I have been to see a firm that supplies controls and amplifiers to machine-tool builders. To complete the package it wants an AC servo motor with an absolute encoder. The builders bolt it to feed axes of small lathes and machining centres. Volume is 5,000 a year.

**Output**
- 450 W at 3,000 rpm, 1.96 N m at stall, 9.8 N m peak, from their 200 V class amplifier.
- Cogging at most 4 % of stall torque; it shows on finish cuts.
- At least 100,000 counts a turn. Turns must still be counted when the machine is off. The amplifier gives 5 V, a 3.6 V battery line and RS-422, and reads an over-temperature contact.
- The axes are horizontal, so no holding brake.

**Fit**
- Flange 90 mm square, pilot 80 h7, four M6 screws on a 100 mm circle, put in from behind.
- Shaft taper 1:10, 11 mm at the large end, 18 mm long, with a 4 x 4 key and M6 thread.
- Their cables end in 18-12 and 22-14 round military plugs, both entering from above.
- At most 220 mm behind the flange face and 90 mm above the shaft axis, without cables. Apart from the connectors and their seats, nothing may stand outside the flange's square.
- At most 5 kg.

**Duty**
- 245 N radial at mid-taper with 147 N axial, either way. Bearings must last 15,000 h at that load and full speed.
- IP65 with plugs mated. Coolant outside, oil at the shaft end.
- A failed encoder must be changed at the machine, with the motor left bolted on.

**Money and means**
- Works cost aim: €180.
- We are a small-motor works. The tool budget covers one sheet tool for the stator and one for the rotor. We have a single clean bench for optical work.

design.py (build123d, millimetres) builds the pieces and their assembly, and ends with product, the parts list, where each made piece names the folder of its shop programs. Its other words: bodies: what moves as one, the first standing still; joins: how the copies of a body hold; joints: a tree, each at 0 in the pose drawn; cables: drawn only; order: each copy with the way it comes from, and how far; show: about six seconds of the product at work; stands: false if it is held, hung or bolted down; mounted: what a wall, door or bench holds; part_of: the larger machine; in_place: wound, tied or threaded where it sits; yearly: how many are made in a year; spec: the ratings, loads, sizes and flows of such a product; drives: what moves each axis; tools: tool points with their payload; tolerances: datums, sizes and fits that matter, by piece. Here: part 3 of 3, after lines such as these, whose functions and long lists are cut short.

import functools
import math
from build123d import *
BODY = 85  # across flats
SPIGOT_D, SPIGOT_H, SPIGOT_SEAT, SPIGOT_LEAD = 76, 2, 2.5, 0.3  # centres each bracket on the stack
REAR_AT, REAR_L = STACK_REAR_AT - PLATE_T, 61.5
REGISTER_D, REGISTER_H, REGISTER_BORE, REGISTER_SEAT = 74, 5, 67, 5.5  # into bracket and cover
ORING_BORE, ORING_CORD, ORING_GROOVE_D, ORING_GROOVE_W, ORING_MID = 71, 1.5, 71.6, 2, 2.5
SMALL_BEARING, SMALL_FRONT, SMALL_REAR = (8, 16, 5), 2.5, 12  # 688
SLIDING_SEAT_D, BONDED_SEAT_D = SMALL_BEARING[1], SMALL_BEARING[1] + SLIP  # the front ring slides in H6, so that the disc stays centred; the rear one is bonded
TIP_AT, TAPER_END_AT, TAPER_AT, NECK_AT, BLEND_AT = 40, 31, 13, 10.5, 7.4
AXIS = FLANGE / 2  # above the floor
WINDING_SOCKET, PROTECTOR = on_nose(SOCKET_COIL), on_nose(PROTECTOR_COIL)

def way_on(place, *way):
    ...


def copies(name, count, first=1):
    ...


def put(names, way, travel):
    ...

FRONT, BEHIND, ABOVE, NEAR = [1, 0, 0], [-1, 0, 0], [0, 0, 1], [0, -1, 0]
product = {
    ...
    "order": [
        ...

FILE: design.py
        {"group": "rear bracket", "steps": [  # the leads, with their plug and ring terminal, are soldered to the receptacle first
            {"put": ["Rear bracket-1"]},
            put("Power gasket-1", ABOVE, 10),
            put("Power receptacle-1", ABOVE, 20),
            put(copies("Power receptacle screw", 4), ABOVE, 35),
            put(["Earth ring terminal-1", "Earth terminal sleeve-1"], FRONT, 35),
            put("Earth screw-1", FRONT, 40),
            put("Rear shim-1", FRONT, 40),
            put("Rear wave washer-1", FRONT, 40)]},
        {"group": "board", "steps": [
            {"put": ["Encoder board-1"]},
            put("Photo sensor-1", FRONT, 10),
            put(["Harness socket-1", "Emitter socket-1"], BEHIND, 10)]},
        {"group": "cover", "steps": [  # the harness is soldered to the receptacle first
            {"put": ["Encoder cover-1"]},
            put("Signal gasket-1", ABOVE, 10),
            put("Signal receptacle-1", ABOVE, 20),
            put(copies("Signal receptacle screw", 4), ABOVE, 35)]},
        {"group": "spindle", "steps": [
            {"put": ["Encoder spindle-1"]},
            put(["Encoder bearing outer ring-2", "Encoder bearing inner ring-2"], FRONT, 30),
            put("Spindle spacer-1", FRONT, 25)]},
        {"group": "encoder", "steps": [
            {"put": ["Encoder base-1"]},
            put("Infrared emitter-1", BEHIND, 25),
            put("@spindle", BEHIND, 40),
            put("Encoder shim-1", FRONT, 20),
            put("Encoder wave washer-1", FRONT, 20),
            put(["Encoder bearing outer ring-1", "Encoder bearing inner ring-1"], FRONT, 20),
            put("Spindle spacer-2", FRONT, 15),
            put("Spindle circlip-1", FRONT, 15),
            put("Coupling hub-2", FRONT, 15),
            put("Set screw-3", NEAR, 45),
            put("Set screw-4", ABOVE, 45),
            put(["Code disc-1", "Turn magnet-1"], BEHIND, 15),  # the disc is centred under a microscope while the spindle turns in its bearings
            put("@board", BEHIND, 15),
            put(copies("Board screw", 4), BEHIND, 20),
            put("Emitter plug-1", [0, 0, -1], 8),
            put("Harness plug-1", ABOVE, 8),
            put("O-ring-2", BEHIND, 25),
            put("@cover", BEHIND, 40),
            put(copies("Cover screw", 4), BEHIND, 45),
            put("O-ring-1", FRONT, 15)]},
        {"put": ["Front bracket-1"]},
        put(["Front bearing outer ring-1", "Front bearing inner ring-1"], BEHIND, 25),
        put("Bearing retainer-1", BEHIND, 15),
        put(copies("Retainer screw", 3), BEHIND, 20),
        put("@rotor", BEHIND, 75),  # a tube from the front backs the inner ring
        put("Shaft circlip-1", FRONT, 55),
        put("Oil seal-1", FRONT, 50),
        put("Coupling hub-1", BEHIND, 15),
        put("Set screw-1", ABOVE, 15),
        put("Set screw-2", NEAR, 15),
        put("Coupling disc-1", BEHIND, 10),
        # Both end plates are seated on anaerobic sealant, which lets metal bear on metal; it is not drawn
        put("@stator", BEHIND, 140),
        put("Winding plug-1", [round(v, 3) for v in way_on(WINDING_SOCKET, 0, 1, 0)], 8),
        put("@rear bracket", BEHIND, 55),
        put(copies("Tie bolt", 4), BEHIND, 140),
        put(copies("Well plug", 4), BEHIND, 10),
        # Key and tenon both stand upright; the encoder stores its offset to the magnets at the final test, with the rotor held by direct current
        put("@encoder", BEHIND, 20),
        put(copies("Base screw", 4), BEHIND, 55),
        put("Plug-1", NEAR, 12),
        put("Plug-2", ABOVE, 12),
        put("Rating label-1", NEAR, 10),
        put("Key-1", ABOVE, 10),
        put("Shaft washer-1", FRONT, 15),
        put("Shaft nut-1", FRONT, 15),
        put(["Power cap-1", "Signal cap-1"], ABOVE, 20),
    ],
    "show": [{"move": {"shaft": 90}, "seconds": 0.7}, {"move": {"shaft": 180}, "seconds": 0.7}, {"move": {"shaft": -180}, "seconds": 1.4},
             {"move": {"shaft": 1080}, "seconds": 3.2, "steady": True}],
    "tolerances": {"Encoder base": {"features": [{"at": [SLIDING_SEAT_D / 2, 0, -SMALL_FRONT - SMALL_BEARING[2] / 2], "size": "H6"}]},
                   # The encoder's register runs true to the spigot's seat, and so to the rear bearing
                   "Rear bracket": {"datums": [[0, -(SPIGOT_D + BODY) / 4, 0], [SPIGOT_D / 2, 0, -SPIGOT_SEAT / 2]],
                                    "features": [{"at": [REGISTER_D / 2, 0, ORING_MID - REAR_L], "position": 0.05}]}},
    "stands": False,
    "mounted": ["Front bracket-1"],
    "part_of": "machine tool feed axis",
    "spec": {
        "grams": 4500, "volts": 200, "watts": 450, "ip": 65,  # with sealed plugs mated
        "mates": [["Front bracket-1", "PCD 100"], ["Shaft-1", "M6"]],
        "loads": [{"on": "Shaft-1", "newtons": 245, "way": [0, 0, -1], "at": [(TAPER_AT + TAPER_END_AT) / 2, 0, AXIS]},
                  {"on": "Shaft-1", "newtons": 147, "way": BEHIND, "at": [TAPER_END_AT, 0, AXIS]},
                  {"joint": "shaft", "newton_metres": 9.8}],
    },
}
